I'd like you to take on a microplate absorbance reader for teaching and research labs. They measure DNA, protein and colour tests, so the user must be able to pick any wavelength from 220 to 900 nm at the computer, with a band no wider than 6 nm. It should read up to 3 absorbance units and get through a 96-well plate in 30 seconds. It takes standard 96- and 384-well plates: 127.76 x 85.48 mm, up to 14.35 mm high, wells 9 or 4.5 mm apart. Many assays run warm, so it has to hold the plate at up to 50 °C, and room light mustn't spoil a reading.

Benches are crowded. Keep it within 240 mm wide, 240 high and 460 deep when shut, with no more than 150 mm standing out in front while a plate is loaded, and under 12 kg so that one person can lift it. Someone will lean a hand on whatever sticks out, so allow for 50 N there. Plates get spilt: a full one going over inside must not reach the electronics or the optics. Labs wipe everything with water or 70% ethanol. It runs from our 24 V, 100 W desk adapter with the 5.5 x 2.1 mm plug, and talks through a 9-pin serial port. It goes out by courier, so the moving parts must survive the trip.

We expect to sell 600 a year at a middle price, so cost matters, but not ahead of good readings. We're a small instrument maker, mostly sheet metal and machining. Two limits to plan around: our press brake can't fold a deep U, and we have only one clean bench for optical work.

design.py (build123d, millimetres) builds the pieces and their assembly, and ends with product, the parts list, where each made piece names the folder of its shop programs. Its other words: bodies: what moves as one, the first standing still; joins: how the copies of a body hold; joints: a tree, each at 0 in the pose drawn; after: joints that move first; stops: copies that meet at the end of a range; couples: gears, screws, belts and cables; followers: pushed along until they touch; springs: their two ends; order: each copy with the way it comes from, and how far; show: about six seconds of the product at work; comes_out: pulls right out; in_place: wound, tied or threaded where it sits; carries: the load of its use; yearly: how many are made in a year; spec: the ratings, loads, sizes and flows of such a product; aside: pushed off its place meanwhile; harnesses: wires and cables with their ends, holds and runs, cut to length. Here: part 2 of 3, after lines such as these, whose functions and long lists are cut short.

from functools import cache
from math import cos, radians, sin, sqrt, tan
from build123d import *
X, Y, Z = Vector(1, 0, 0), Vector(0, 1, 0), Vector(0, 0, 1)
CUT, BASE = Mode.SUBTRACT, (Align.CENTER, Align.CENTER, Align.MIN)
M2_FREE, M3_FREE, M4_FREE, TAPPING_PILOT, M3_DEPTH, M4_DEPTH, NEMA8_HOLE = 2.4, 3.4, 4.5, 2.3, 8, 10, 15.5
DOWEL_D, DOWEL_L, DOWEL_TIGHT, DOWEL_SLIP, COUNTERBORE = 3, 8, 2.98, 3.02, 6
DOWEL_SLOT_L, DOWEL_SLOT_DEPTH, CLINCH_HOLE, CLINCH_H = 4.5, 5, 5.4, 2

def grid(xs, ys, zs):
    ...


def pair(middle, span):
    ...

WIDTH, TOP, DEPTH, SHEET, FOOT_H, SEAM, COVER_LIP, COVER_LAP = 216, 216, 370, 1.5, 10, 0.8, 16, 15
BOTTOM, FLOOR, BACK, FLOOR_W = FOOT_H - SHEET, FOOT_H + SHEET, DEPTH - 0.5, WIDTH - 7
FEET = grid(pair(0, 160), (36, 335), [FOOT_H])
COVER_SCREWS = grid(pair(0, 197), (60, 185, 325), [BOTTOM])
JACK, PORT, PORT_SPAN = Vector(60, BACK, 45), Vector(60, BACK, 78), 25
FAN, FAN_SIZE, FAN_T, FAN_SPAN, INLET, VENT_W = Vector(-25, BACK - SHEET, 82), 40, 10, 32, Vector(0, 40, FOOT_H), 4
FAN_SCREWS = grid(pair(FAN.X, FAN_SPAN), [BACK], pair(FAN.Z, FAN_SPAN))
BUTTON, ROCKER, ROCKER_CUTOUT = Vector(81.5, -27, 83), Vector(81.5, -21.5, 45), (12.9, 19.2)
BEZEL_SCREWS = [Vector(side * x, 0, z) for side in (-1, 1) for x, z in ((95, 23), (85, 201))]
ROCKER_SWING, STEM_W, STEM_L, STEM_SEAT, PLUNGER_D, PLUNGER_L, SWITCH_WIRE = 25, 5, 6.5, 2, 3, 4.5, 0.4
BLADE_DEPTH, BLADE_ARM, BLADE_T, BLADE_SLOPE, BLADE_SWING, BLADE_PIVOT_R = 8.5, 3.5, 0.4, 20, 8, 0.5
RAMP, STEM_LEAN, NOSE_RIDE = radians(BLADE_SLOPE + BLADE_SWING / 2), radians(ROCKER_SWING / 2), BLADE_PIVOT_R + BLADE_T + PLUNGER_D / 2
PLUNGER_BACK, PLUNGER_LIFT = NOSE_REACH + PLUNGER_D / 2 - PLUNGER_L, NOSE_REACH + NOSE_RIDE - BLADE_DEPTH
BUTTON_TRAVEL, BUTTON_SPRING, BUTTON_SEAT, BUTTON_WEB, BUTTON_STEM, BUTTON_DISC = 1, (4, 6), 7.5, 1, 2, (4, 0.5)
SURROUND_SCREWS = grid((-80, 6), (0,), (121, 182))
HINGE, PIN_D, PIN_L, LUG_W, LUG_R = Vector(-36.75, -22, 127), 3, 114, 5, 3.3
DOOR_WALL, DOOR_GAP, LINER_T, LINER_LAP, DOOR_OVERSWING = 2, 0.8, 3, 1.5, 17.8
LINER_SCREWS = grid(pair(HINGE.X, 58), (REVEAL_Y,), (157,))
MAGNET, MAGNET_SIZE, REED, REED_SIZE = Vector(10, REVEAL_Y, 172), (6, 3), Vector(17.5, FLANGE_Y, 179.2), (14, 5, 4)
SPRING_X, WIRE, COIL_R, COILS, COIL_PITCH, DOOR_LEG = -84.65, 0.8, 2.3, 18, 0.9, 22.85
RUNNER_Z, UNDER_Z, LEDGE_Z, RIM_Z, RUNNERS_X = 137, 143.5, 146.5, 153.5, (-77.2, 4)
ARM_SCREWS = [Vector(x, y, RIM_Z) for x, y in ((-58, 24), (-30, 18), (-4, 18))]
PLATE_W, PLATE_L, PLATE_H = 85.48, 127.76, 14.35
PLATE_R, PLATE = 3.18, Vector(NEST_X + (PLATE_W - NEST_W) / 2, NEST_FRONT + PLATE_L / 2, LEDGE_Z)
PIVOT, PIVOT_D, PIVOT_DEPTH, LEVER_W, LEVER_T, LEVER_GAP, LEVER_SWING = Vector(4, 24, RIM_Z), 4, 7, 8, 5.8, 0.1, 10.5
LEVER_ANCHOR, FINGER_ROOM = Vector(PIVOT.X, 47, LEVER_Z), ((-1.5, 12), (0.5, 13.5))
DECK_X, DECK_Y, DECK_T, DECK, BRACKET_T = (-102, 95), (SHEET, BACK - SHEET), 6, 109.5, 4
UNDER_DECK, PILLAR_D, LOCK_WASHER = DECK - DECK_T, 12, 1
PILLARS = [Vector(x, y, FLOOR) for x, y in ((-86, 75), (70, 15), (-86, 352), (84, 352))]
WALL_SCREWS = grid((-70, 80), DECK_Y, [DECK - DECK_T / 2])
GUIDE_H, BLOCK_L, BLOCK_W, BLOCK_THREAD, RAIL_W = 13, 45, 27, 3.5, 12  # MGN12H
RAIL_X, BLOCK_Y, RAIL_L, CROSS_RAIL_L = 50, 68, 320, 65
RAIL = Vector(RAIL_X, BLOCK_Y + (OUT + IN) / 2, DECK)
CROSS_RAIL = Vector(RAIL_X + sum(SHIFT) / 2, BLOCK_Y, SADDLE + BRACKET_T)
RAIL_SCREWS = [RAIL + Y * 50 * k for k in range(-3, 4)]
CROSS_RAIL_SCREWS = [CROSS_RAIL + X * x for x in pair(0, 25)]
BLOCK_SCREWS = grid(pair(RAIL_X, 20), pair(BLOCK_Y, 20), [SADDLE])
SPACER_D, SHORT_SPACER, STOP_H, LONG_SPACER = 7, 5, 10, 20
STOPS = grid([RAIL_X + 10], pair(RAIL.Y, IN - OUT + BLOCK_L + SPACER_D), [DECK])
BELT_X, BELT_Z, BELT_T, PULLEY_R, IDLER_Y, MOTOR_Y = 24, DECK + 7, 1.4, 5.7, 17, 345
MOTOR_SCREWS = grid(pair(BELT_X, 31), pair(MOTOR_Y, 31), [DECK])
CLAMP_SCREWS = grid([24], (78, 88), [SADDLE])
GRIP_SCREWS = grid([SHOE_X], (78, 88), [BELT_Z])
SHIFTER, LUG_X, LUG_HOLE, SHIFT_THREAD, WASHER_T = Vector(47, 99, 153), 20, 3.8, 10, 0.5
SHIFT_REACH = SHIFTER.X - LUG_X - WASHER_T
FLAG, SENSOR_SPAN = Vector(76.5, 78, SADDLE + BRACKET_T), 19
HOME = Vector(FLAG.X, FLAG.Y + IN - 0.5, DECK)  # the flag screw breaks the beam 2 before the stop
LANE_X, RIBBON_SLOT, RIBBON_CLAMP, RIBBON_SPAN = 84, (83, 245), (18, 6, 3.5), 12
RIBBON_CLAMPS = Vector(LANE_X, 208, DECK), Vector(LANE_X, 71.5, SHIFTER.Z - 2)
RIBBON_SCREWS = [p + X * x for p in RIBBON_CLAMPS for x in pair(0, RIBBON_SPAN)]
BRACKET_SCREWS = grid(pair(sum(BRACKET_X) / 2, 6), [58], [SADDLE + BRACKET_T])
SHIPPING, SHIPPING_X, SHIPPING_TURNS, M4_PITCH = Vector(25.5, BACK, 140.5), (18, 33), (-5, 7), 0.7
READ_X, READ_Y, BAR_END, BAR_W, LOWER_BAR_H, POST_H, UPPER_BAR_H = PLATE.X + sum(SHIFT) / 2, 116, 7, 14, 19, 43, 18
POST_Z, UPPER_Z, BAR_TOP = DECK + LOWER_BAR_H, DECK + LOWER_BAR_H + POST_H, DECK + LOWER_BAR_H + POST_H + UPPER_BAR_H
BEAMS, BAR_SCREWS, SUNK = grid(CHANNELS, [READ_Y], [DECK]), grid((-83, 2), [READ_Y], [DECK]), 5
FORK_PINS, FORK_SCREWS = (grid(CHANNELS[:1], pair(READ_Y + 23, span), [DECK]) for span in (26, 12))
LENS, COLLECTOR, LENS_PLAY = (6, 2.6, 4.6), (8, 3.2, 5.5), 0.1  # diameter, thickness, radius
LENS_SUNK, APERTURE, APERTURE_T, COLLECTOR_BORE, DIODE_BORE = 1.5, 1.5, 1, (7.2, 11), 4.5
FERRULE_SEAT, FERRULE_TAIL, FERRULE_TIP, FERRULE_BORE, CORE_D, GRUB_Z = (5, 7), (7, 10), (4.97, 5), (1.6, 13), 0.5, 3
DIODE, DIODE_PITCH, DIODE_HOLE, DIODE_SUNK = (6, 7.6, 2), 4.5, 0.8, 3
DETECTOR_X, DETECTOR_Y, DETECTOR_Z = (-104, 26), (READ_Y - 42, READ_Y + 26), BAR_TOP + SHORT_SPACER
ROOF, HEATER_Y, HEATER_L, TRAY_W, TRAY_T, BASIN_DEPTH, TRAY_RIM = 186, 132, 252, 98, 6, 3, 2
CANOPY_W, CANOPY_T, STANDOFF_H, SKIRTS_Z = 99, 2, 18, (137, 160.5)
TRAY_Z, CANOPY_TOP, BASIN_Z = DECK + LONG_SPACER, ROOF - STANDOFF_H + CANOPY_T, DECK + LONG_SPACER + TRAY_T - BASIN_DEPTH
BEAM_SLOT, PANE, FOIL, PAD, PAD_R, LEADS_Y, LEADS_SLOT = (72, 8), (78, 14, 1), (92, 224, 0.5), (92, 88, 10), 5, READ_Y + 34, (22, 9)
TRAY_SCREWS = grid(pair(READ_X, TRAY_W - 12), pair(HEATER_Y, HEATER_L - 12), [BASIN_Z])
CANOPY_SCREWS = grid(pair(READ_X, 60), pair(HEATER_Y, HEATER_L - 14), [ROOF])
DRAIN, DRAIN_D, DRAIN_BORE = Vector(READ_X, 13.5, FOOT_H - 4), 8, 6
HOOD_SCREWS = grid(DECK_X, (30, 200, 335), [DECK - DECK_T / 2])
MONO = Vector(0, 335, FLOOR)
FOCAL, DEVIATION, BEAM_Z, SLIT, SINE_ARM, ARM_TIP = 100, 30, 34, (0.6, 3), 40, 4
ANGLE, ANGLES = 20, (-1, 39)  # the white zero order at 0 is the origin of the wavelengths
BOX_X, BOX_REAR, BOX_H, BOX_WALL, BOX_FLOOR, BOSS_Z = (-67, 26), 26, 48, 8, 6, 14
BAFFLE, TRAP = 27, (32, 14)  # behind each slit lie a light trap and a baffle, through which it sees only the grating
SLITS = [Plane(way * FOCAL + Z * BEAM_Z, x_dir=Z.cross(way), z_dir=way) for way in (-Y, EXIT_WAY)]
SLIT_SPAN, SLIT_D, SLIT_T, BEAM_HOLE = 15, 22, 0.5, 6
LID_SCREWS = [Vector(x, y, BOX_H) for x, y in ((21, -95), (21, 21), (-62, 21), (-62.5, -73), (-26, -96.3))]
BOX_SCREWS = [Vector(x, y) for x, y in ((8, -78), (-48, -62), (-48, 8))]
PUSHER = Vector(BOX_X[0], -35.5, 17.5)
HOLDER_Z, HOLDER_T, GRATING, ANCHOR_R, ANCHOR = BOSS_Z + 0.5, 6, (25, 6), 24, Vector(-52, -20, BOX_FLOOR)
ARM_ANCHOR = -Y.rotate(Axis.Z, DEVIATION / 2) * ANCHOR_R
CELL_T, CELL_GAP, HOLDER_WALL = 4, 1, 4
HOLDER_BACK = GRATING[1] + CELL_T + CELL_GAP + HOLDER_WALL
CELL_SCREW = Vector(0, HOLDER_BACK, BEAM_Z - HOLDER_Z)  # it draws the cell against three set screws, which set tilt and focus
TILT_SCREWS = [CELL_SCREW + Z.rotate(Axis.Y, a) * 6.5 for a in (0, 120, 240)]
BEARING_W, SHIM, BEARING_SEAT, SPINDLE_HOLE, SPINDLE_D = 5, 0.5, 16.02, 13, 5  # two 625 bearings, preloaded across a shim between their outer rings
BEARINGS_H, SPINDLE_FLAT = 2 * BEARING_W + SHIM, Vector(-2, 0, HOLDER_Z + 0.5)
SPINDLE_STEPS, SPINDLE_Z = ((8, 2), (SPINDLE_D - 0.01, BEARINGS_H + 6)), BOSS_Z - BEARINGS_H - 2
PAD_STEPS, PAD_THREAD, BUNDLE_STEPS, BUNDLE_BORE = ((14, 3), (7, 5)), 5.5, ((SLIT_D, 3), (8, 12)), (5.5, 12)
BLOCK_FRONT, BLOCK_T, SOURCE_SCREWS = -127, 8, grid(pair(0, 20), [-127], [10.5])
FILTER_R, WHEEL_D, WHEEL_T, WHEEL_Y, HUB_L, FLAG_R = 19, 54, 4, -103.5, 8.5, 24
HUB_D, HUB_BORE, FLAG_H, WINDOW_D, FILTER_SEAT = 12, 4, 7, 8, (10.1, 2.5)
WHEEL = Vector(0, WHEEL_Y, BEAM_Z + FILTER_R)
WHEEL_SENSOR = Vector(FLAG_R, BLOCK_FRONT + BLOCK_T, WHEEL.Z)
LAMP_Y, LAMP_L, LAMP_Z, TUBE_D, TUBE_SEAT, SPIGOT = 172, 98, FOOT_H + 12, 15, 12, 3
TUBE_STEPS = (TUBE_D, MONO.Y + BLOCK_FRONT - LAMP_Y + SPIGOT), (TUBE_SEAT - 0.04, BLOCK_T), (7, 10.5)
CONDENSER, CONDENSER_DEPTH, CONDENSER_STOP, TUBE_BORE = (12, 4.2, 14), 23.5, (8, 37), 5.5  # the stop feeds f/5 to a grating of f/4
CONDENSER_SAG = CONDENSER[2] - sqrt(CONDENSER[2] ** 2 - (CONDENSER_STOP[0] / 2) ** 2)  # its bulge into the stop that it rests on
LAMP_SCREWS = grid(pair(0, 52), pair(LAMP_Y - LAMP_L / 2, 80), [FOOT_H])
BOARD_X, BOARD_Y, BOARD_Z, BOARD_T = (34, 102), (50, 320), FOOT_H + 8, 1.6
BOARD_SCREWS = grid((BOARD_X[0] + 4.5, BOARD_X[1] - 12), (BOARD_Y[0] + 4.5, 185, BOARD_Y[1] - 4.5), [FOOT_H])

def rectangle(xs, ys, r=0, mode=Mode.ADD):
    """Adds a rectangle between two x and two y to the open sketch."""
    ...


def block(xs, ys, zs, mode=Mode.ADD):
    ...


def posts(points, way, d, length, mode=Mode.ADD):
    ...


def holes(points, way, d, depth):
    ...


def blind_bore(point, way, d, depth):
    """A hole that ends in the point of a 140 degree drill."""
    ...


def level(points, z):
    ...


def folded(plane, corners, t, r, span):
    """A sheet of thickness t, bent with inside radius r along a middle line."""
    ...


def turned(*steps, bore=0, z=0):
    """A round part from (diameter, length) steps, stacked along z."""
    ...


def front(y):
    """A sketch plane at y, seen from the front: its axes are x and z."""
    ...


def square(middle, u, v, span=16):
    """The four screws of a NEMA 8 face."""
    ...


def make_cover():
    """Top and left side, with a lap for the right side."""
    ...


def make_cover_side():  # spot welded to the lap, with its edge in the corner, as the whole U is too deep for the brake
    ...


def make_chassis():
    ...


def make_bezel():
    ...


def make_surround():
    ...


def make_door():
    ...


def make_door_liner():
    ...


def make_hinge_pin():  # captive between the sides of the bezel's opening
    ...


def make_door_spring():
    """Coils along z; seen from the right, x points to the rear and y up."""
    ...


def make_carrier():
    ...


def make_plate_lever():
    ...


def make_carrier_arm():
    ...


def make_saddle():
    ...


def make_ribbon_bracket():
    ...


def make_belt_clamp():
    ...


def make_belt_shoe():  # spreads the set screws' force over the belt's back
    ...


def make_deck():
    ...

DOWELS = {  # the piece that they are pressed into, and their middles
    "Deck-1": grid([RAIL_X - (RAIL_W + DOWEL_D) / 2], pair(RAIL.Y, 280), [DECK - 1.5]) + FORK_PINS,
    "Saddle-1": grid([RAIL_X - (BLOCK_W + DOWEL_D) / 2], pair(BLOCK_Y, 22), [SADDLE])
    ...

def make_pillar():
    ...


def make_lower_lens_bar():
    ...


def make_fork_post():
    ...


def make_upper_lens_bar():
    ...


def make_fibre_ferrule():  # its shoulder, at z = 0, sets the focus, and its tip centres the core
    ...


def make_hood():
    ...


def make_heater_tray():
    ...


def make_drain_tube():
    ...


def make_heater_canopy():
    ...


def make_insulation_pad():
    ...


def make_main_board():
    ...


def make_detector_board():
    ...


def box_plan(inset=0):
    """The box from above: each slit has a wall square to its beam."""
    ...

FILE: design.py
def make_monochromator_box():
    with BuildPart() as box:
        extrude(box_plan(), BOX_H)
        extrude(Pos(Z=BOSS_Z) * box_plan(BOX_WALL), BOX_H, mode=CUT)
        with BuildSketch(Plane.XY.offset(BOX_FLOOR)) as well:
            add(box_plan(BOX_WALL))
            rectangle((-13, 40), (-13, 40), 8, CUT)
            fillet([well.vertices().sort_by_distance(p)[0] for p in ((-13, 19, 0), (19, -13, 0))], 7)
        extrude(amount=BOX_H, mode=CUT)
        holes([(0, 0, BOSS_Z)], -Z, BEARING_SEAT, BEARINGS_H)
        holes([(0, 0, 0)], Z, SPINDLE_HOLE, BOSS_Z)
        holes(LID_SCREWS, -Z, 3, M3_DEPTH)
        holes(BOX_SCREWS, Z, 4, BOX_FLOOR + 2)
        holes(level([ANCHOR], 0), Z, 3, BOX_FLOOR)
        for slit in SLITS:
            middle = slit.origin - slit.z_dir * (BOX_WALL + TRAP[1] / 2)
            with BuildSketch(Plane((middle.X, middle.Y, BOSS_Z), slit.x_dir, Z)):
                SlotOverall(*TRAP)
            extrude(amount=BOX_H, mode=CUT)
            holes([slit.origin], -slit.z_dir, BEAM_HOLE, BAFFLE + 1)
            holes([slit.origin + slit.x_dir * x for x in pair(0, SLIT_SPAN)], -slit.z_dir, 3, BOX_WALL + 1)
        holes([p + Y * (-FOCAL - BLOCK_FRONT) for p in SOURCE_SCREWS], Y, 4, M4_DEPTH)
        holes([PUSHER], X, NEMA8_HOLE, BOX_WALL)
        holes(square(PUSHER, Y, Z), X, M2_FREE, BOX_WALL)
    return box.part


def make_monochromator_lid():
    with BuildPart() as lid:
        extrude(box_plan(), SHEET)
        holes(level(LID_SCREWS, 0), Z, M3_FREE, SHEET)
    return lid.part


def make_slit():
    with BuildPart() as slit:
        with BuildSketch():
            Circle(SLIT_D / 2)
            SlotOverall(SLIT[1], SLIT[0], rotation=90, mode=CUT)
        extrude(amount=SLIT_T)
        holes(grid(pair(0, SLIT_SPAN), [0], [0]), Z, 3.2, SLIT_T)
    return slit.part


def make_bundle_ferrule():
    """Its slot is the exit slit: the bare strands of the nine cores fill it."""
    with BuildPart() as ferrule:
        add(turned(*BUNDLE_STEPS))
        blind_bore(Z * ferrule.part.bounding_box().max.Z, -Z, *BUNDLE_BORE)
        with BuildSketch():
            RectangleRounded(*SLIT, 0.15)
        extrude(amount=BUNDLE_BORE[1], mode=CUT)
        holes(grid(pair(0, SLIT_SPAN), [0], [0]), Z, M3_FREE, 3)
    return ferrule.part


def make_spindle():
    with BuildPart() as spindle:
        add(turned(*SPINDLE_STEPS, z=SPINDLE_Z))
        block((-SPINDLE_D, SPINDLE_FLAT.X), pair(0, SPINDLE_D), (SPINDLE_FLAT.Z, BOX_H), CUT)
    return spindle.part


def make_grating_holder():
    """The grating looks along -y, with its face on the axis; the sine arm leads it by half the deviation."""
    size = GRATING[0]
    with BuildPart() as holder:
        with BuildSketch() as plan:
            with Locations(Rot(Z=DEVIATION / 2)):
                rectangle(pair(0, 2 * ARM_TIP - 1), (-SINE_ARM, 0))
                with Locations((0, -SINE_ARM)):
                    Circle(ARM_TIP)
            rectangle(pair(0, size), (-6, HOLDER_BACK))
            chamfer(plan.vertices().group_by(Axis.Y)[-1], HOLDER_WALL)
            fillet(plan.vertices().filter_by_position(Axis.Y, -7, -5).filter_by_position(Axis.X, -8, 8), 3.5)
            fillet(plan.vertices().filter_by_position(Axis.Y, -SINE_ARM, -30), 3.5)
        extrude(amount=HOLDER_T)
        block(pair(0, size - 2 * HOLDER_WALL), (HOLDER_BACK - HOLDER_WALL, HOLDER_BACK), (0, CELL_SCREW.Z + 10))
        holes([CELL_SCREW], -Y, M3_FREE, HOLDER_WALL)
        holes(TILT_SCREWS, -Y, 3, HOLDER_WALL)
        holes([(0, 0, 0)], Z, SPINDLE_D, HOLDER_T)
        holes([ARM_ANCHOR], Z, 3, HOLDER_T)
        holes([(0, 0, HOLDER_T / 2)], -X, 3, size / 2)
    return holder.part


def make_grating_cell():
    with BuildPart() as cell:
        with BuildSketch():
            RectangleRounded(GRATING[0], GRATING[0], 2)
        extrude(amount=CELL_T)
        holes([(0, 0, 0)], Z, 3, CELL_T)
    return cell.part


def make_pusher_pad():
    with BuildPart() as pad:
        add(turned(*PAD_STEPS))
        holes([pad.part.bounding_box().max.Z * Z], -Z, 3, PAD_THREAD)
    return pad.part


def make_source_block():
    with BuildPart() as source:
        with BuildSketch(front(BLOCK_FRONT)) as plan:
            rectangle(pair(0, 32), (1, WHEEL.Z + 13))
            rectangle((0, FLAG_R + 14), (WHEEL.Z - 8, WHEEL.Z + 13))
            fillet(plan.vertices(), 5.5)
        extrude(amount=FOCAL + BLOCK_FRONT)
        block((-20, 40), (BLOCK_FRONT + BLOCK_T, 0), (19, 80), CUT)
        with BuildSketch(Plane(WHEEL_SENSOR, x_dir=X, z_dir=-Y)):
            RectangleRounded(11, 9, 2.5)
        extrude(amount=BLOCK_T, mode=CUT)
        holes(SOURCE_SCREWS, Y, M4_FREE, 30)
        holes([(0, BLOCK_FRONT, BEAM_Z)], Y, TUBE_SEAT, BLOCK_T)
        holes([(0, BLOCK_FRONT, WHEEL.Z)], Y, NEMA8_HOLE, BLOCK_T)
        holes(square(Vector(0, BLOCK_FRONT, WHEEL.Z), X, Z), Y, M2_FREE, BLOCK_T)
        holes([WHEEL_SENSOR + X * x for x in pair(0, SENSOR_SPAN)], -Y, 3, BLOCK_T)
    return source.part


def make_lamp_tube():
    """It centres the lamp, holds the condenser, and shrouds the beam up to the filter wheel."""
    with BuildPart() as tube:
        add(turned(*TUBE_STEPS, bore=TUBE_BORE))
        holes([(0, 0, 0)], Z, CONDENSER[0] + LENS_PLAY, CONDENSER_DEPTH)
        blind_bore(Vector(), Z, *CONDENSER_STOP)
    return tube.part


WINDOWS = [Y.rotate(Axis.Z, a) * -FILTER_R for a in (0, 90, 180)]  # clear and two filters; the fourth place is blind


def make_filter_wheel():
    with BuildPart() as wheel:
        add(turned((WHEEL_D, WHEEL_T), (HUB_D, HUB_L), bore=HUB_BORE))
        with Locations(Rot(Z=135)):
            block(pair(FLAG_R, 2), pair(0, 5), (0, WHEEL_T + FLAG_H))
        holes(WINDOWS, Z, WINDOW_D, WHEEL_T)
        holes(level(WINDOWS[1:], WHEEL_T), -Z, *FILTER_SEAT)
        holes([(0, 0, WHEEL_T + HUB_L / 2)], -X, 3, HUB_D / 2)
    return wheel.part


SPRING_HOOKS = (MONO + ANCHOR + Z * 4.25,
                MONO - Y.rotate(Axis.Z, -ANGLE) * ANCHOR_R + Z * (HOLDER_Z - 4.25))
SPRING_WAY = SPRING_HOOKS[1] - SPRING_HOOKS[0]
SPRING_D, SPRING_WIRE, SPRING_L = 4, 0.4, round(SPRING_WAY.length - 2, 1)
FIXED_ANCHOR = Vector(LEVER_ANCHOR.X + SPRING_L + 2, LEVER_ANCHOR.Y, UNDER_Z)  # the plate lever takes the same spring
LEVER_HOOKS = level([FIXED_ANCHOR, LEVER_ANCHOR], (UNDER_Z + RIM_Z) / 2)


def make_return_spring():
    return turned((SPRING_D, SPRING_L), bore=SPRING_D - 2 * SPRING_WIRE)


# ---------------------------------------------------------------- bought parts

HEADS = {"ISO7380": {3: (5.7, 1.65), 4: (7.6, 2.2), 5: (9.5, 2.75)}, "ISO4762": {2: (3.8, 2), 3: (5.5, 3), 4: (7, 4)},
         "ISO7045": {3: (5.6, 2.4), 4: (8, 3.1)}, "TAPPING": {2.9: (5.5, 2.4)}}


@cache
def screw(name):
    kind, size = name.split()
    d, length = map(float, size.lstrip("M").split("x"))
    with BuildPart() as part:
        posts([(0, 0, 0)], -Z, d, length)
        if kind in HEADS:
            head, high = HEADS[kind][d]
            Cylinder(head / 2, high, align=BASE)
            fillet(part.edges().sort_by(Axis.Z)[-1], high * (0.1 if kind == "ISO4762" else 0.7))
        with BuildSketch(part.faces().sort_by(Axis.Z)[-1]):
            RegularPolygon(d * 0.3, 6)
        extrude(amount=-d * 0.35, mode=CUT)
    return part.part


def nut(d, across, high):
    with BuildPart() as part:
        with BuildSketch():
            RegularPolygon(across / 2, 6, major_radius=False)
            Circle(d / 2, mode=CUT)
        extrude(amount=high)
    return part.part


def make_microplate():
    """SBS plate with 384 wells at 4.5."""
    with BuildPart() as plate:
        with BuildSketch():
            RectangleRounded(PLATE_W, PLATE_L, PLATE_R)
        extrude(amount=2.41)
        with BuildSketch() as body:
            Rectangle(PLATE_W - 3.2, PLATE_L - 3.3)
            chamfer(body.vertices().group_by(Axis.X)[0], 4)
        extrude(amount=PLATE_H)
        with BuildSketch():
            RectangleRounded(PLATE_W - 6, PLATE_L - 8, 4)
        extrude(amount=1.8, mode=CUT)
        with Locations((0, 0, PLATE_H - 11.5)), GridLocations(4.5, 4.5, 16, 24):
            Box(3.6, 3.6, 12, align=BASE, mode=CUT)
    return plate.part


def guide_rail(length, screws):
    with BuildPart() as rail:
        block(pair(0, RAIL_W), pair(0, length), (0, 8))
        for x in pair(0, RAIL_W):
            block(pair(x, 2), pair(0, length), (5, 6.5), CUT)
        holes(grid([0], screws, [0]), Z, 3.5, 8)
        holes(grid([0], screws, [3.5]), Z, 6, 5)
    return rail.part


def guide_block():
    with BuildPart() as carriage:
        block(pair(0, BLOCK_W), pair(0, BLOCK_L), (3, GUIDE_H))
        block(pair(0, RAIL_W + 0.06), pair(0, BLOCK_L), (0, 8.03), CUT)
        for x in pair(0, RAIL_W):
            block(pair(x, 1.9), pair(0, BLOCK_L), (5.03, 6.47))
        holes(grid(pair(0, 20), pair(0, 20), [GUIDE_H]), -Z, 3, BLOCK_THREAD)
    return carriage.part


NEMA = {8: (20, 16, 2, 2.5, (15, 1.5), 4), 17: (42, 31, 3, 4.5, (22, 2), 5)}  # frame, screw span, thread, its depth, pilot, shaft


def stepper(nema, length, nose=0, socket=(16, 6)):
    """Face at z = 0, body below it, socket on the +x side."""
    size, span, thread, depth, pilot, shaft = NEMA[nema]
    with BuildPart() as motor:
        block(pair(0, size), pair(0, size), (-length, 0))
        chamfer(motor.edges().filter_by(Axis.Z), size / 14)
        block((size / 2, size / 2 + 5), pair(0, socket[0]), (-length, socket[1] - length))
        posts([(0, 0, 0)], Z, *pilot)
        if nose:
            posts([(0, 0, 0)], Z, 9, nose)
        holes(square(Vector(), X, Y, span), -Z, thread, depth)
        holes([(0, 0, 2 - length)], Z, shaft + 0.06, 100)
    return motor.part


def motor_shaft(d, length):
    with BuildPart() as shaft:
        add(turned((d, length + 20), z=-20))
        block((d / 2 - 0.5, d), pair(0, d), (3, length), CUT)
    return shaft.part


def pusher_rod(reach, thread):
    return turned((4, reach + 20), (3, thread), z=-20)


def pulley(hub, bore):
    """GT2, 20 teeth; the belt's middle is at z = 0."""
    with BuildPart() as wheel:
        add(turned((16, 1 + hub), (2 * PULLEY_R, 7), (16, 1), bore=bore, z=-4.5 - hub))
        if hub:
            holes([(0, 0, -7.5)], X, 3, 8)
    return wheel.part


def make_belt():
    with BuildPart() as belt:
        with BuildSketch():
            SlotCenterToCenter(MOTOR_Y - IDLER_Y, 2 * (PULLEY_R + BELT_T), rotation=90)
            SlotCenterToCenter(MOTOR_Y - IDLER_Y, 2 * PULLEY_R, rotation=90, mode=CUT)
        extrude(amount=3, both=True)
    return belt.part


def make_lens(d, thick, r, biconvex=False):
    with BuildPart() as glass:
        Cylinder(d / 2, thick, align=BASE)
        for z in (thick - r, r) if biconvex else (thick - r,):
            with Locations((0, 0, z)):
                Sphere(r, mode=Mode.INTERSECT)
    return glass.part


def make_slot_sensor():
    with BuildPart() as sensor:
        block(pair(0, 25), pair(0, 6.5), (0, 2.5))
        block(pair(0, 13), pair(0, 6.5), (0, 11))
        block(pair(0, 5), pair(0, 6.5), (2.5, 11), CUT)
        block(pair(0, 8), pair(0, 4.5), (-6, 0))
        holes(grid(pair(0, SENSOR_SPAN), [0], [0]), Z, 3.2, 2.5)
    return sensor.part


def make_heater_foil():
    """Its origin lies on the row of beams."""
    wide, long, thick = FOIL
    with BuildPart() as foil:
        block(pair(0, wide), pair(HEATER_Y - READ_Y, long), (-thick, 0))
        block(pair(0, PANE[0] + 2), pair(0, PANE[1] + 2), (-thick, 0), CUT)
        block(pair(0, 16), pair(LEADS_Y - READ_Y, 6), (-3, 0))  # its leads start here
        block(pair(0, 18), pair(20, 8), (-4, 0))  # thermal cut-out
    return foil.part


def make_photodiode():
    with BuildPart() as diode:
        Box(*DIODE, align=BASE)
        posts(grid([0], pair(0, DIODE_PITCH), [0]), Z, 0.45, DIODE_SUNK + SHORT_SPACER + 2.5)
    return diode.part


def make_fan():
    with BuildPart() as fan:
        with BuildSketch():
            RectangleRounded(FAN_SIZE, FAN_SIZE, 3)
            Circle(FAN_SIZE / 2 - 1, mode=CUT)
            Circle(10)
            Rectangle(FAN_SIZE, 2)
        extrude(amount=FAN_T)
        holes(square(Vector(), X, Y, FAN_SPAN), Z, M3_FREE, FAN_T)
    return fan.part


def make_pivot_screw():
    with BuildPart() as pivot:
        add(turned((3, 6), (PIVOT_D - 0.02, LEVER_T + 2 * LEVER_GAP), (7, 3), z=-6))
        with BuildSketch(pivot.faces().sort_by(Axis.Z)[-1]):
            RegularPolygon(1.15, 6)
        extrude(amount=-2, mode=CUT)
    return pivot.part


def make_lamp():
    with BuildPart() as lamp:
        block(pair(0, 44), (-LAMP_L, 0), (0, 45))
        block(pair(0, 59), (-LAMP_L, 0), (0, 2))
        block((22, 28), pair(-70, 14), (28, 34))
        holes(grid(pair(0, 52), pair(-LAMP_L / 2, 80), [0]), Z, 3.6, 2)
        holes([(0, 0, FLOOR + BEAM_Z - LAMP_Z)], -Y, TUBE_D + 0.1, SPIGOT + 0.5)
    return lamp.part


def make_rocker_body():  # one piece with its terminals, which end in the floor of the well; the lower one also carries the blade
    well = 2 * STEM_L * sin(STEM_LEAN) + STEM_W * cos(STEM_LEAN)
    floor = BLADE_DEPTH + BLADE_ARM * sin(RAMP) - BLADE_PIVOT_R * cos(RAMP)
    with BuildPart() as body:
        block(pair(0, 21), pair(0, 15), (0, 2))
        block(pair(0, 19), pair(0, 12.7), (-11, 0))
        block(pair(0, 20), pair(0, 6), (-5, -2.05))
        block(pair(0, 16), pair(0, 10.4), (-5, 2), CUT)
        block(pair(0, well), pair(0, STEM_W + 0.6), (-floor, 0), CUT)
        holes([(0, -4.1, -BLADE_DEPTH)], Y, 2 * BLADE_PIVOT_R + 0.06, 8.2)
        for x in pair(0, 7):
            block(pair(x, 0.8), pair(0, 4.8), (-17, -11))
        holes([(0, -6, 0)], Y, 2.06, 12)
    return body.part


def make_rocker():
    with BuildPart() as key:
        with BuildSketch(Plane.XZ):
            Polygon((-7, -1.5), (7, -1.5), (7.3, 2.4), (0, 3.4), (-6, 6), (-7.5, 2), align=None)
        extrude(amount=5, both=True)
        posts([(0, -5.9, 0)], Y, 2, 11.8)
        with Locations(Rot(Y=ROCKER_SWING / 2)):
            block(pair(0, STEM_W), pair(0, STEM_W), (-STEM_L, 0))
            holes([(0, 0, STEM_SEAT)], -Z, PLUNGER_D + 0.1, STEM_SEAT + STEM_L)
    return key.part


def make_rocker_plunger():
    with BuildPart() as plunger:
        posts([(0, 0, 0)], -Z, PLUNGER_D, PLUNGER_L - PLUNGER_D / 2)
        with Locations((0, 0, PLUNGER_D / 2 - PLUNGER_L)):
            Sphere(PLUNGER_D / 2)
    return plunger.part


def make_contact_blade():
    middle = BLADE_PIVOT_R + BLADE_T / 2
    left, right = (Vector(side * BLADE_ARM, middle).rotate(Axis.Z, -side * BLADE_SLOPE) for side in (-1, 1))
    with BuildPart() as blade:
        add(folded(Plane.XZ, [left, (0, middle / cos(radians(BLADE_SLOPE))), right], BLADE_T, BLADE_PIVOT_R, pair(0, STEM_W)))
        posts([(0, -4, 0)], Y, 2 * BLADE_PIVOT_R, 8)
    return blade.part


def switch_spring(d, length):
    return turned((d, length), bore=d - 2 * SWITCH_WIRE)


def make_button_body():  # one piece with its terminals, which end in the floor under the disc
    with BuildPart() as body:
        add(turned((5.5, 7), (6, 8), (7.5, 1), z=-15))
        holes([(0, 0, -BUTTON_SEAT)], Z, 4.56, BUTTON_SEAT + 1)
        holes([(0, 0, -BUTTON_SEAT)], -Z, BUTTON_STEM + 0.1, BUTTON_WEB)
        holes([(0, 0, -BUTTON_SEAT - BUTTON_WEB)], -Z, BUTTON_DISC[0] + 0.2, BUTTON_DISC[1] + BUTTON_TRAVEL)
        for x in pair(0, 3):
            block(pair(x, 0.5), pair(0, 2), (-19, -15))
    return body.part


def make_button():
    return turned(BUTTON_DISC, (BUTTON_STEM, BUTTON_WEB + BUTTON_SPRING[1]), (4.5, 5), z=-BUTTON_SEAT - BUTTON_WEB - BUTTON_DISC[1])


def make_power_jack():
    with BuildPart() as jack:
        add(turned((6.5, 5), (8, 8), (10, 2), z=-13))
        holes([(0, 0, -9)], Z, 5.6, 11)
        posts([(0, 0, -9)], Z, 2, 8)
    return jack.part


def make_port():
    with BuildPart() as port:
        block(pair(0, 31), pair(0, 12.5), (-5, 0))
        block(pair(0, 19), pair(0, 10), (-9, 0))
        with BuildSketch() as shell:
            Trapezoid(17.8, 9.2, 80)
            fillet(shell.vertices(), 2)
        extrude(amount=6)
        holes([(2.77 * (k / 2 - 2), 1.42 * (-1) ** (k + 1), 6) for k in range(9)], -Z, 1.1, 5)
        holes(grid(pair(0, PORT_SPAN), [0], [0]), -Z, 3, 5)
    return port.part


def make_port_post():
    with BuildPart() as post:
        add(nut(2.8, 4.75, 4.5))
        posts([(0, 0, 0)], -Z, 3, 6)
    return post.part


def make_clip(wide, high):
    """An adhesive clip round a room of that size, which runs along y."""
    with BuildPart() as clip:
        block(pair(0, wide + 5), pair(0, 10), (0, 1.5))
        block(pair(0, wide + 2), pair(0, 6), (0, high + 2.5))
        block(pair(0, wide), pair(0, 10), (1.5, high + 1.5), CUT)
    return clip.part


def make_ribbon_clamp(wide, high):
    with BuildPart() as clamp:
        Box(*RIBBON_CLAMP, align=BASE)
        block(pair(0, wide), pair(0, 10), (1.5, high + 1.5), CUT)
        holes(grid(pair(0, RIBBON_SPAN), [0], [0]), Z, 2.2, RIBBON_CLAMP[2])
    return clamp.part


# ---------------------------------------------------------------- places

def at(point, way=Z, x_dir=None):
    return Plane(point, x_dir=x_dir, z_dir=way).location


def moved(points, by):
    return [p + by for p in points]


HOME_SCREWS = [HOME + X * x + Z * 2.5 for x in pair(0, SENSOR_SPAN)]
OPEN = Pos(HINGE) * Rot(X=90) * Pos(-HINGE)
TURNED = Pos(MONO) * Rot(Z=-ANGLE - DEVIATION / 2)
ON_WHEEL = at(MONO + WHEEL, -Y, X)
ON_PLUNGER = at(ROCKER, -Y, Z) * Rot(Y=ROCKER_SWING / 2) * Pos(Z=-PLUNGER_BACK)
ENTRANCE, EXIT = (Pos(MONO) * slit.location for slit in SLITS)
PAD_X = -SINE_ARM * sin(radians(ANGLE)) - ARM_TIP
HEATERS = Pos(READ_X, READ_Y, TRAY_Z), Pos(READ_X, READ_Y, CANOPY_TOP) * Rot(Y=180)
PADS = [heater * at((0, y, -FOIL[2]), -Z, X) for heater in HEATERS for y in pair(HEATER_Y - READ_Y, FOIL[1] - PAD[1])]
ON_TUBE = at((MONO.X, LAMP_Y - SPIGOT, FLOOR + BEAM_Z), Y)
PINNED = [(host, p) for host, middles in DOWELS.items() for p in middles]


def heads(points, way):
    return [at(p, way) for p in points]


SCREWS = {  # name: standard, the places of the heads
    "Cover screw": ("ISO7045 M4x6", heads(COVER_SCREWS, -Z)),
    "Fan screw": ("ISO7380 M3x16", heads(FAN_SCREWS, Y)),
    "Shipping screw": ("ISO7045 M4x8", heads([SHIPPING + Y * (CLINCH_H + SHIPPING_TURNS[1] * M4_PITCH)], Y)),
    "Bezel screw": ("ISO7380 M4x8", heads(moved(BEZEL_SCREWS, Y * SHEET), Y)),
    "Surround screw": ("TAPPING 2.9x9.5", heads(moved(SURROUND_SCREWS, Y * SHEET), Y)),
    "Liner screw": ("TAPPING 2.9x9.5", [OPEN * p for p in heads(moved(LINER_SCREWS, Y * LINER_T), Y)]),
    "Floor screw": ("ISO7045 M4x8", heads(level(PILLARS, FOOT_H), -Z)),
    "Deck screw": ("ISO7380 M4x12", heads(level(PILLARS, DECK), Z)),
    "Wall screw": ("ISO7380 M3x6", [at(p + way * SHEET, way) for p, way in zip(WALL_SCREWS, (-Y, Y) * 2)]),
    "Rail screw": ("ISO4762 M3x8", heads(moved(RAIL_SCREWS, Z * 3.5), Z)),
    "Stop screw": ("ISO7380 M3x16", heads(moved(STOPS, Z * STOP_H), Z)),
    "Motor screw": ("ISO7380 M3x10", heads(MOTOR_SCREWS, Z)),
    "Pulley screw": ("ISO4026 M3x5", heads([(BELT_X + 7, MOTOR_Y, BELT_Z - 7.5)], X)),
    "Idler screw": ("ISO7380 M5x30", heads([(BELT_X, IDLER_Y, BELT_Z + 5)], Z)),
    "Home screw": ("ISO7380 M3x8", heads(HOME_SCREWS, Z)),
    "Saddle screw": ("ISO7380 M3x8", heads(moved(BLOCK_SCREWS, Z * (BRACKET_T + LOCK_WASHER)), Z)),
    "Clamp screw": ("ISO7380 M3x10", heads(moved(CLAMP_SCREWS, Z * (BRACKET_T + LOCK_WASHER)), Z)),
    "Flag screw": ("ISO7380 M3x12", heads([FLAG + Z * LOCK_WASHER], Z)),
    "Bracket screw": ("ISO4762 M3x6", heads(moved(BRACKET_SCREWS, Z * (SHEET + LOCK_WASHER)), Z)),
    "Ribbon screw": ("ISO4762 M2x8", heads(moved(RIBBON_SCREWS, Z * RIBBON_CLAMP[2]), Z)),
    "Belt screw": ("ISO4026 M3x5", heads(moved(GRIP_SCREWS, X * -5), -X)),
    "Cross rail screw": ("ISO4762 M3x8", heads(moved(CROSS_RAIL_SCREWS, Z * (3.5 + LOCK_WASHER)), Z)),
    "Arm screw": ("ISO7380 M3x8", heads(level(BLOCK_SCREWS, UNDER_Z + LOCK_WASHER), Z)),
    "Shift motor screw": ("ISO4762 M2x6", heads(square(SHIFTER - X * BRACKET_T, Y, Z), -X)),
    "Carrier screw": ("ISO7380 M3x14", heads(moved(ARM_SCREWS, Z * LOCK_WASHER), Z)),
    "Lower bar screw": ("ISO4762 M3x20", heads(level(BAR_SCREWS, POST_Z - SUNK), Z)),
    "Post screw": ("ISO4762 M3x20", heads(moved(FORK_SCREWS, Z * SUNK), -Z)),
    "Upper bar screw": ("ISO4762 M3x25", heads(level(FORK_SCREWS, BAR_TOP), Z)),
    "Ferrule screw": ("ISO4026 M3x4", heads(moved(BEAMS, Vector(0, -FERRULE_TIP[0] / 2 - 4, GRUB_Z)), -Y)),
    "Tray screw": ("ISO4762 M3x30", heads(TRAY_SCREWS, Z)),
    "Canopy screw": ("ISO7380 M3x8", heads(moved(CANOPY_SCREWS, Z * SHEET), Z)),
    "Hood screw": ("ISO7380 M3x6", [at(p + X * (SHEET if p.X > 0 else -SHEET), X * p.X) for p in HOOD_SCREWS]),
    "Detector screw": ("ISO4762 M3x12", heads(level(BAR_SCREWS, DETECTOR_Z + BOARD_T), Z)),
    "Board screw": ("ISO4762 M3x6", heads(level(BOARD_SCREWS, BOARD_Z + BOARD_T), Z)),
    "Lamp screw": ("ISO4762 M3x8", heads(level(LAMP_SCREWS, LAMP_Z + 2), Z)),
    "Box screw": ("ISO7045 M4x8", heads(moved(BOX_SCREWS, MONO - Z * SHEET), -Z)),
    "Lid screw": ("ISO7380 M3x8", heads(moved(LID_SCREWS, MONO + Z * SHEET), Z)),
    "Entrance screw": ("ISO7380 M3x6", [ENTRANCE * Pos(x, 0, SLIT_T) for x in pair(0, SLIT_SPAN)]),
    "Exit screw": ("ISO7380 M3x10", [EXIT * Pos(x, 0, BUNDLE_STEPS[0][1]) for x in pair(0, SLIT_SPAN)]),
    "Holder screw": ("ISO4026 M3x10", [TURNED * at((-12, 0, HOLDER_Z + HOLDER_T / 2), -X)]),
    "Cell screw": ("ISO7380 M3x8", [TURNED * at(CELL_SCREW + Z * HOLDER_Z, Y)]),
    "Tilt screw": ("ISO4026 M3x5", [TURNED * at(p + Z * HOLDER_Z, Y) for p in TILT_SCREWS]),
    "Scan motor screw": ("ISO4762 M2x10", heads(square(MONO + PUSHER + X * BOX_WALL, Y, Z), X)),
    "Source screw": ("ISO4762 M4x35", heads(moved(SOURCE_SCREWS, MONO), -Y)),
    "Wheel motor screw": ("ISO4762 M2x10", heads(square(MONO + Vector(0, WHEEL_SENSOR.Y, WHEEL.Z), X, Z), Y)),
    "Wheel screw": ("ISO4026 M3x4", [ON_WHEEL * at((-5.5, 0, WHEEL_T + HUB_L / 2), -X)]),
    "Wheel sensor screw": ("ISO7380 M3x8", heads([MONO + WHEEL_SENSOR + Vector(x, 2.5) for x in pair(0, SENSOR_SPAN)], Y)),
}
# The stage shakes, so these screws have lock washers. Set screws, anchors, the lever's and motors' screws and the pusher pad take thread locker
ON_SADDLE, ON_CARRIER = ("Saddle screw", "Clamp screw", "Flag screw", "Cross rail screw", "Bracket screw"), ("Arm screw", "Carrier screw")
LOCKED = [(name, place) for name in ON_SADDLE + ON_CARRIER for place in SCREWS[name][1]]

HOOD_TOP, HOOD_SIDE, CHASE_X = ROOF + SHEET, DECK_X[1] + SHEET, WIDTH / 2 - 6

CLIPS = {  # name: the room in it, and what each copy sits on, and where
    "Ribbon clamp": ((8, 1), [(host, at(p, Z, X)) for host, p in zip(("Deck-1", "Ribbon bracket-1"), RIBBON_CLAMPS)]),
    "Wide clip": ((13, 1.2), [("Hood-1", at((72, READ_Y, HOOD_TOP), Z, -Y)), ("Hood-1", at((HOOD_SIDE, READ_Y, 135), X, -Y))]),
    "Wire clip": ((4.2, 4.2), [*[("Monochromator lid-1", at((x, 285, FLOOR + BOX_H + SHEET), Z, -Y)) for x in (-52, 10)],
                               ("Deck-1", at((20, 150, UNDER_DECK), -Z, Y)),
                               ("Hood-1", at((55, 165, HOOD_TOP), Z, -Y)), ("Hood-1", at((HOOD_SIDE, 170, 135), X, -Y))]),
    "Small clip": ((2, 2), [("Chassis-1", at((72, 0, 112), -Y, X)), ("Monochromator lid-1", at((-8, 328, FLOOR + BOX_H + SHEET), Z, X))]),
}
STUCK_CLIPS = list(CLIPS)[1:]


def screws(name):
    standard, places = SCREWS[name]
    return [place * screw(standard) for place in places]


def copies(part, points, way=Z):
    return [at(p, way) * part for p in points]


if __name__ == "__main__":
    spacer, stop, long_spacer = (turned((SPACER_D, length), bore=3.2) for length in (SHORT_SPACER, STOP_H, LONG_SPACER))
    washer, dowel, sensor = turned((7, WASHER_T), bore=3.2), turned((DOWEL_D, DOWEL_L)), make_slot_sensor()
    clinch_nut = turned((CLINCH_HOLE, 0.9), (7.9, CLINCH_H), bore=4, z=-0.9)
    anchor, carriage = turned((3, 5), (4.5, 2), (2, 4.5), (3.5, 1), z=-5), guide_block()
    bearings = [MONO + Z * z for z in (BOSS_Z - BEARINGS_H, BOSS_Z - BEARING_W)]
    drive, wheel_drive = at((BELT_X, MOTOR_Y, UNDER_DECK), Z, X), at(MONO + Vector(0, BLOCK_FRONT, WHEEL.Z), Y, Z)
    assembly = Compound(children=[
        Location() * make_chassis(),  # Chassis-1
        Location() * make_cover(),  # Cover-1
        Location() * make_cover_side(),  # Cover side-1
        Location() * make_bezel(),  # Bezel-1
        Location() * make_surround(),  # Surround-1
        OPEN * make_door(),  # Door-1
        OPEN * make_door_liner(),  # Door liner-1
        OPEN * at(MAGNET, -Y) * turned(MAGNET_SIZE),  # Door magnet-1
        at(REED, Y, X) * Box(*REED_SIZE, align=BASE),  # Door sensor-1
        at(HINGE, X) * make_hinge_pin(),  # Hinge pin-1
        at((SPRING_X, HINGE.Y, HINGE.Z), X, Y) * make_door_spring(),  # Door spring-1
        at(ROCKER, -Y, Z) * make_rocker_body(),  # Power switch-1
        at(ROCKER, -Y, Z) * make_rocker(),  # Rocker-1
        ON_PLUNGER * make_rocker_plunger(),  # Rocker plunger-1
        ON_PLUNGER * switch_spring(PLUNGER_D, PLUNGER_BACK + STEM_SEAT),  # Rocker spring-1
        at(ROCKER + Y * BLADE_DEPTH, -Y, Z) * Rot(Y=-BLADE_SWING / 2) * make_contact_blade(),  # Contact blade-1
        at(BUTTON, -Y, X) * make_button_body(),  # Eject switch-1
        at(BUTTON, -Y, X) * make_button(),  # Eject button-1
        at(BUTTON + Y * BUTTON_SEAT, -Y) * switch_spring(*BUTTON_SPRING),  # Button spring-1
        at(BUTTON + Y * 2.5, Y) * nut(6, 10, 3),  # Switch nut-1
        at(JACK, Y) * make_power_jack(),  # Power jack-1
        at(JACK - Y * SHEET, -Y) * nut(8, 13, 4),  # Jack nut-1
        at(PORT - Y * SHEET, Y, Z) * make_port(),  # Serial port-1
        *copies(make_port_post(), [PORT + Z * z for z in pair(0, PORT_SPAN)], Y),  # Port post
        at(FAN, -Y, X) * make_fan(),  # Fan-1
        *copies(nut(3, 5.5, 4), moved(FAN_SCREWS, -Y * (SHEET + FAN_T)), -Y),  # Fan nut
        at(SHIPPING, Y) * clinch_nut,  # Shipping nut-1
        *copies(Solid.make_cone(10, 8.4, FOOT_H, Plane.XY.reverse()), FEET),  # Foot
        *copies(turned((5, 8), bore=4, z=-8), BEZEL_SCREWS, Y),  # Bezel insert
        *copies(clinch_nut, level(COVER_SCREWS, FLOOR)),  # Cover nut
        *copies(turned((4.2, 8), bore=3), BOARD_SCREWS),  # Board standoff
        *copies(turned((4.2, 12), bore=3), LAMP_SCREWS),  # Lamp standoff
        Pos(Z=BOARD_Z) * make_main_board(),  # Main board-1
        *copies(make_pillar(), PILLARS),  # Pillar
        Location() * make_deck(),  # Deck-1
        *[Pos(p - Z * DOWEL_L / 2) * dowel for _, p in PINNED],  # Dowel
        Pos(RAIL) * guide_rail(RAIL_L, [25 * k for k in range(-6, 7)]),  # Long rail-1
        Pos(RAIL_X, BLOCK_Y, DECK) * carriage,  # Long carriage-1
        *copies(stop, STOPS),  # Stop
        drive * Rot(Z=-90) * stepper(17, 34),  # Drive motor-1
        drive * motor_shaft(5, 18),  # Drive shaft-1
        Pos(BELT_X, MOTOR_Y, BELT_Z) * pulley(6, 5),  # Pulley-1
        Pos(BELT_X, IDLER_Y, DECK) * turned((12, 2.4), (7.94, 9.2), (10, 0.4), bore=5.05),  # Idler hub-1
        Pos(BELT_X, IDLER_Y, BELT_Z) * pulley(0, 8),  # Idler-1
        at((BELT_X, IDLER_Y, UNDER_DECK), -Z) * turned((10, 1), bore=5.3),  # Idler washer-1
        at((BELT_X, IDLER_Y, UNDER_DECK - 1), -Z) * nut(5, 8, 6.2),  # Idler nut-1
        Pos(BELT_X, (IDLER_Y + MOTOR_Y) / 2, BELT_Z) * make_belt(),  # Belt-1
        Pos(HOME) * sensor,  # Home sensor-1
        Location() * make_saddle(),  # Saddle-1
        Location() * make_ribbon_bracket(),  # Ribbon bracket-1
        Location() * make_belt_clamp(),  # Belt clamp-1
        Location() * make_belt_shoe(),  # Belt shoe-1
        at(CROSS_RAIL, Z, Y) * guide_rail(CROSS_RAIL_L, pair(0, 25)),  # Cross rail-1
        *[place * turned((5.6, LOCK_WASHER), bore=3.1, z=-LOCK_WASHER) for _, place in LOCKED],  # Lock washer
        at((RAIL_X, BLOCK_Y, CROSS_RAIL.Z), Z, Y) * carriage,  # Cross carriage-1
        at(SHIFTER, -X, -Y) * stepper(8, 44, 14, (6, 14)),  # Shift motor-1
        at(SHIFTER, -X, -Y) * pusher_rod(SHIFT_REACH, SHIFT_THREAD),  # Shift rod-1
        at((LUG_X, SHIFTER.Y, SHIFTER.Z), X) * washer,  # Shift washer-1
        at((LUG_X - BRACKET_T, SHIFTER.Y, SHIFTER.Z), -X) * washer,  # Shift wave washer-1
        at((LUG_X - BRACKET_T - WASHER_T, SHIFTER.Y, SHIFTER.Z), -X) * nut(3, 5.5, 4),  # Shift nut-1
        Location() * make_carrier_arm(),  # Carrier arm-1
        Location() * make_carrier(),  # Carrier-1
        Location() * make_plate_lever(),  # Plate lever-1
        Pos(PIVOT) * make_pivot_screw(),  # Pivot screw-1
        Pos(PLATE) * make_microplate(),  # Microplate-1
        *copies(make_ribbon_clamp(*CLIPS["Ribbon clamp"][0]), RIBBON_CLAMPS),  # Ribbon clamp
        *[place * make_clip(*CLIPS["Wide clip"][0]) for _, place in CLIPS["Wide clip"][1]],  # Wide clip
        *[place * make_clip(*CLIPS["Wire clip"][0]) for _, place in CLIPS["Wire clip"][1]],  # Wire clip
        *[place * make_clip(*CLIPS["Small clip"][0]) for _, place in CLIPS["Small clip"][1]],  # Small clip
        Location() * make_lower_lens_bar(),  # Lower lens bar-1
        *copies(make_lens(*LENS), level(BEAMS, POST_Z - LENS_SUNK)),  # Lower lens
        *copies(make_fibre_ferrule(), BEAMS),  # Fibre ferrule
        Location() * make_fork_post(),  # Fork post-1
        Location() * make_upper_lens_bar(),  # Upper lens bar-1
        *copies(make_lens(*COLLECTOR), level(BEAMS, UPPER_Z + COLLECTOR[1]), -Z),  # Upper lens
        *copies(make_photodiode(), level(BEAMS, BAR_TOP - DIODE_SUNK)),
        *copies(spacer, level(BAR_SCREWS, BAR_TOP)),  # Detector spacer
        Pos(Z=DETECTOR_Z) * make_detector_board(),  # Detector board-1
        *copies(long_spacer, level(TRAY_SCREWS, DECK)),  # Tray spacer
        Location() * make_heater_tray(),  # Heater tray-1
        Pos(DRAIN) * make_drain_tube(),  # Drain tube-1
        Location() * make_heater_canopy(),  # Heater canopy-1
        *copies(turned((4.2, STANDOFF_H), bore=3), level(CANOPY_SCREWS, CANOPY_TOP - CANOPY_T)),  # Canopy standoff
        *copies(Box(*PANE, align=BASE), grid([READ_X], [READ_Y], (BASIN_Z, CANOPY_TOP))),  # Window
        *[place * make_heater_foil() for place in HEATERS],  # Heater foil
        *[place * make_insulation_pad() for place in PADS],  # Insulation pad
        Location() * make_hood(),  # Hood-1
        Pos(0, LAMP_Y, LAMP_Z) * make_lamp(),  # Flash lamp-1
        Pos(MONO) * make_monochromator_box(),  # Monochromator box-1
        Pos(MONO + Z * BOX_H) * make_monochromator_lid(),  # Monochromator lid-1
        ENTRANCE * make_slit(),  # Slit-1
        EXIT * make_bundle_ferrule(),  # Bundle ferrule-1
        *copies(turned((16, BEARING_W), bore=9.1), bearings),  # Bearing outer
        *copies(turned((8.5, BEARING_W), bore=SPINDLE_D), bearings),  # Bearing inner
        Pos(bearings[0] + Z * BEARING_W) * turned((16, SHIM), bore=10),  # Bearing shim-1
        TURNED * make_spindle(),  # Spindle-1
        Pos(MONO + Z * BOSS_Z) * turned((8, 0.5), bore=5.1),  # Preload washer-1
        TURNED * Pos(Z=HOLDER_Z) * make_grating_holder(),  # Grating holder-1
        TURNED * at((0, GRATING[1], BEAM_Z), Y, X) * make_grating_cell(),  # Grating cell-1
        TURNED * Pos(0, GRATING[1] / 2, BEAM_Z) * Box(GRATING[0], GRATING[1], GRATING[0]),  # Grating-1
        Pos(MONO + ANCHOR) * anchor,  # Spring anchor-1
        at(SPRING_HOOKS[1] + Z * 4.25, -Z) * anchor,  # Spring anchor-2
        Pos(FIXED_ANCHOR) * anchor,  # Spring anchor-3
        at(LEVER_ANCHOR, -Z) * anchor,  # Spring anchor-4
        at(SPRING_HOOKS[0] + SPRING_WAY.normalized(), SPRING_WAY) * make_return_spring(),  # Return spring-1
        at(LEVER_HOOKS[0] - X, -X) * make_return_spring(),  # Return spring-2
        at(MONO + PUSHER, X, Z) * stepper(8, 37, 27),  # Scan motor-1
        at(MONO + PUSHER, X, Z) * pusher_rod(PAD_X - 8 - PUSHER.X, 4.5),  # Scan rod-1
        at(MONO + Vector(PAD_X, PUSHER.Y, PUSHER.Z), -X) * make_pusher_pad(),  # Pusher pad-1
        Pos(MONO) * make_source_block(),  # Source block-1
        ON_TUBE * Pos(Z=CONDENSER_DEPTH + CONDENSER_SAG - CONDENSER[1]) * make_lens(*CONDENSER, True),  # Condenser-1
        ON_TUBE * make_lamp_tube(),  # Lamp tube-1
        wheel_drive * stepper(8, 30),  # Wheel motor-1
        wheel_drive * Rot(Z=-90) * motor_shaft(HUB_BORE, 22),  # Wheel shaft-1
        ON_WHEEL * make_filter_wheel(),  # Filter wheel-1
        ON_WHEEL * Pos(WINDOWS[1]) * turned((10, 2), z=1.5),  # UV blocking filter-1
        ON_WHEEL * Pos(WINDOWS[2]) * turned((10, 2), z=1.5),  # Blue blocking filter-1
        at(MONO + WHEEL_SENSOR, Y, X) * sensor,  # Wheel sensor-1
        *screws("Cover screw"),  # Cover screw
        *screws("Fan screw"),  # Fan screw
        *screws("Shipping screw"),  # Shipping screw
        *screws("Bezel screw"),  # Bezel screw
        *screws("Surround screw"),  # Surround screw
        *screws("Liner screw"),  # Liner screw
        *screws("Floor screw"),  # Floor screw
        *screws("Deck screw"),  # Deck screw
        *screws("Wall screw"),  # Wall screw
        *screws("Rail screw"),  # Rail screw
        *screws("Stop screw"),  # Stop screw
        *screws("Motor screw"),  # Motor screw
        *screws("Pulley screw"),  # Pulley screw
        *screws("Idler screw"),  # Idler screw
        *screws("Home screw"),  # Home screw
        *screws("Saddle screw"),  # Saddle screw
        *screws("Clamp screw"),  # Clamp screw
        *screws("Flag screw"),  # Flag screw
        *screws("Bracket screw"),  # Bracket screw
        *screws("Ribbon screw"),  # Ribbon screw
        *screws("Belt screw"),  # Belt screw
        *screws("Cross rail screw"),  # Cross rail screw
        *screws("Arm screw"),  # Arm screw
        *screws("Shift motor screw"),  # Shift motor screw
        *screws("Carrier screw"),  # Carrier screw
        *screws("Lower bar screw"),  # Lower bar screw
        *screws("Post screw"),  # Post screw
        *screws("Upper bar screw"),  # Upper bar screw
        *screws("Ferrule screw"),  # Ferrule screw
        *screws("Tray screw"),  # Tray screw
        *screws("Canopy screw"),  # Canopy screw
        *screws("Hood screw"),  # Hood screw
        *screws("Detector screw"),  # Detector screw
        *screws("Board screw"),  # Board screw
        *screws("Lamp screw"),  # Lamp screw
        *screws("Box screw"),  # Box screw
        *screws("Lid screw"),  # Lid screw
        *screws("Entrance screw"),  # Entrance screw
        *screws("Exit screw"),  # Exit screw
        *screws("Holder screw"),  # Holder screw
        *screws("Cell screw"),  # Cell screw
        *screws("Tilt screw"),  # Tilt screw
        *screws("Scan motor screw"),  # Scan motor screw
        *screws("Source screw"),  # Source screw
        *screws("Wheel motor screw"),  # Wheel motor screw
        *screws("Wheel screw"),  # Wheel screw
        *screws("Wheel sensor screw"),  # Wheel sensor screw
    ])


def made(material, finish, **more):
    return {"material": material, "finish": finish, **more}


def unit(name, finish, grams, **more):
    return {"bought": name, "finish": finish, "grams": grams, **more}


def thread(male, d, pitch, start, end):
    return {"male": male, "d": d, "pitch": pitch, "from": list(start), "to": list(end)}


def tapped(d, points, depth):
    return [thread(False, d, {2: 0.4, 3: 0.5}[d], p, p - Z * depth) for p in points]


def all_of(name, count=None):
    return [f"{name}-{k + 1}" for k in range(count or len(SCREWS[name][1]))]


def washers(*names):
    return [f"Lock washer-{k}" for k, (name, _) in enumerate(LOCKED, 1) if name in names]


def dowels(host):
    return [f"Dowel-{k}" for k, (name, _) in enumerate(PINNED, 1) if name == host]


def put(what, way, travel=30):
    return {"put": [what] if isinstance(what, str) else what, "from": list(way), "travel": travel}


def fix(name, way, travel=None):
    """All screws of one name, each from as far as it is long."""
    return put(all_of(name), way, travel or float(SCREWS[name][0].split("x")[1]) + 1)


def slide(name, on, moves, point, axis, span, **more):
    return {"name": name, "type": "slide", "on": on, "moves": moves, "at": list(point), "axis": list(axis), "range": list(span), **more}


def hinge(name, moves, point, axis, **more):
    return {"name": name, "type": "hinge", "on": "frame", "moves": moves, "at": list(point), "axis": list(axis), **more}


BLACK, SILVER, STEEL, PLATE_STEEL, ALLOY = "#1b1b1b paint", "#c9c9cc paint", "steel DC01", "mild steel S235", "aluminium 6061-T6"
STAINLESS, DARK, ANODISED = "stainless steel", "black plastic", "black anodised"
SHEET_ALLOY, SPRING_STEEL, TURNING_STEEL = "aluminium 5052-H32", "stainless spring steel 301", "stainless steel 303"
MADE = {
    "Chassis": made(STEEL, BLACK), "Cover": made(STEEL, BLACK), "Cover side": made(STEEL, BLACK),
    "Bezel": made("ABS", SILVER), "Surround": made("ABS", DARK),
    "Door": made("ABS", SILVER), "Door liner": made("acetal (POM)", DARK), "Hinge pin": made(TURNING_STEEL, STAINLESS),
    "Door spring": made(SPRING_STEEL, STAINLESS, flexible=True),
    "Carrier": made(ALLOY, ANODISED), "Plate lever": made("acetal (POM)", DARK), "Ribbon bracket": made(STEEL, "black zinc steel"),
    "Carrier arm": made(PLATE_STEEL, "black zinc steel"), "Saddle": made(PLATE_STEEL, "black zinc steel"),
    "Belt clamp": made(ALLOY, "aluminium"), "Belt shoe": made("stainless steel 304", STAINLESS),
    "Deck": made(ALLOY, ANODISED), "Pillar": made(ALLOY, "aluminium"),
    "Hood": made(SHEET_ALLOY, ANODISED), "Heater tray": made(ALLOY, ANODISED), "Heater canopy": made(SHEET_ALLOY, ANODISED),
    "Insulation pad": made("foam", "dark grey plastic"), "Drain tube": made("ABS", DARK),
    "Lower lens bar": made(ALLOY, ANODISED), "Fork post": made(ALLOY, ANODISED), "Upper lens bar": made(ALLOY, ANODISED),
    "Fibre ferrule": made(TURNING_STEEL, STAINLESS), "Bundle ferrule": made(ALLOY, "aluminium"),
    "Monochromator box": made(ALLOY, ANODISED), "Monochromator lid": made(SHEET_ALLOY, ANODISED),
    "Slit": made("stainless steel 304", STAINLESS), "Spindle": made(TURNING_STEEL, STAINLESS),
    "Grating holder": made(ALLOY, ANODISED), "Grating cell": made(PLATE_STEEL, "black zinc steel"), "Pusher pad": made(TURNING_STEEL, STAINLESS),
    "Return spring": made(SPRING_STEEL, STAINLESS), "Source block": made(ALLOY, ANODISED),
    "Lamp tube": made(ALLOY, ANODISED), "Filter wheel": made(ALLOY, ANODISED),
    "Main board": made("FR4", "green plastic"), "Detector board": made("FR4", "green plastic"),
}
LONG_GUIDE, CROSS_GUIDE = (f"linear guide MGN12H, rail {length}" for length in (RAIL_L, CROSS_RAIL_L))
DRIVE_MOTOR, WHEEL_MOTOR = "stepper motor NEMA 17, 0.25 Nm, 24 V drive 0.8 A 4 W", "stepper motor NEMA 8, 24 V drive 0.4 A 1.5 W"
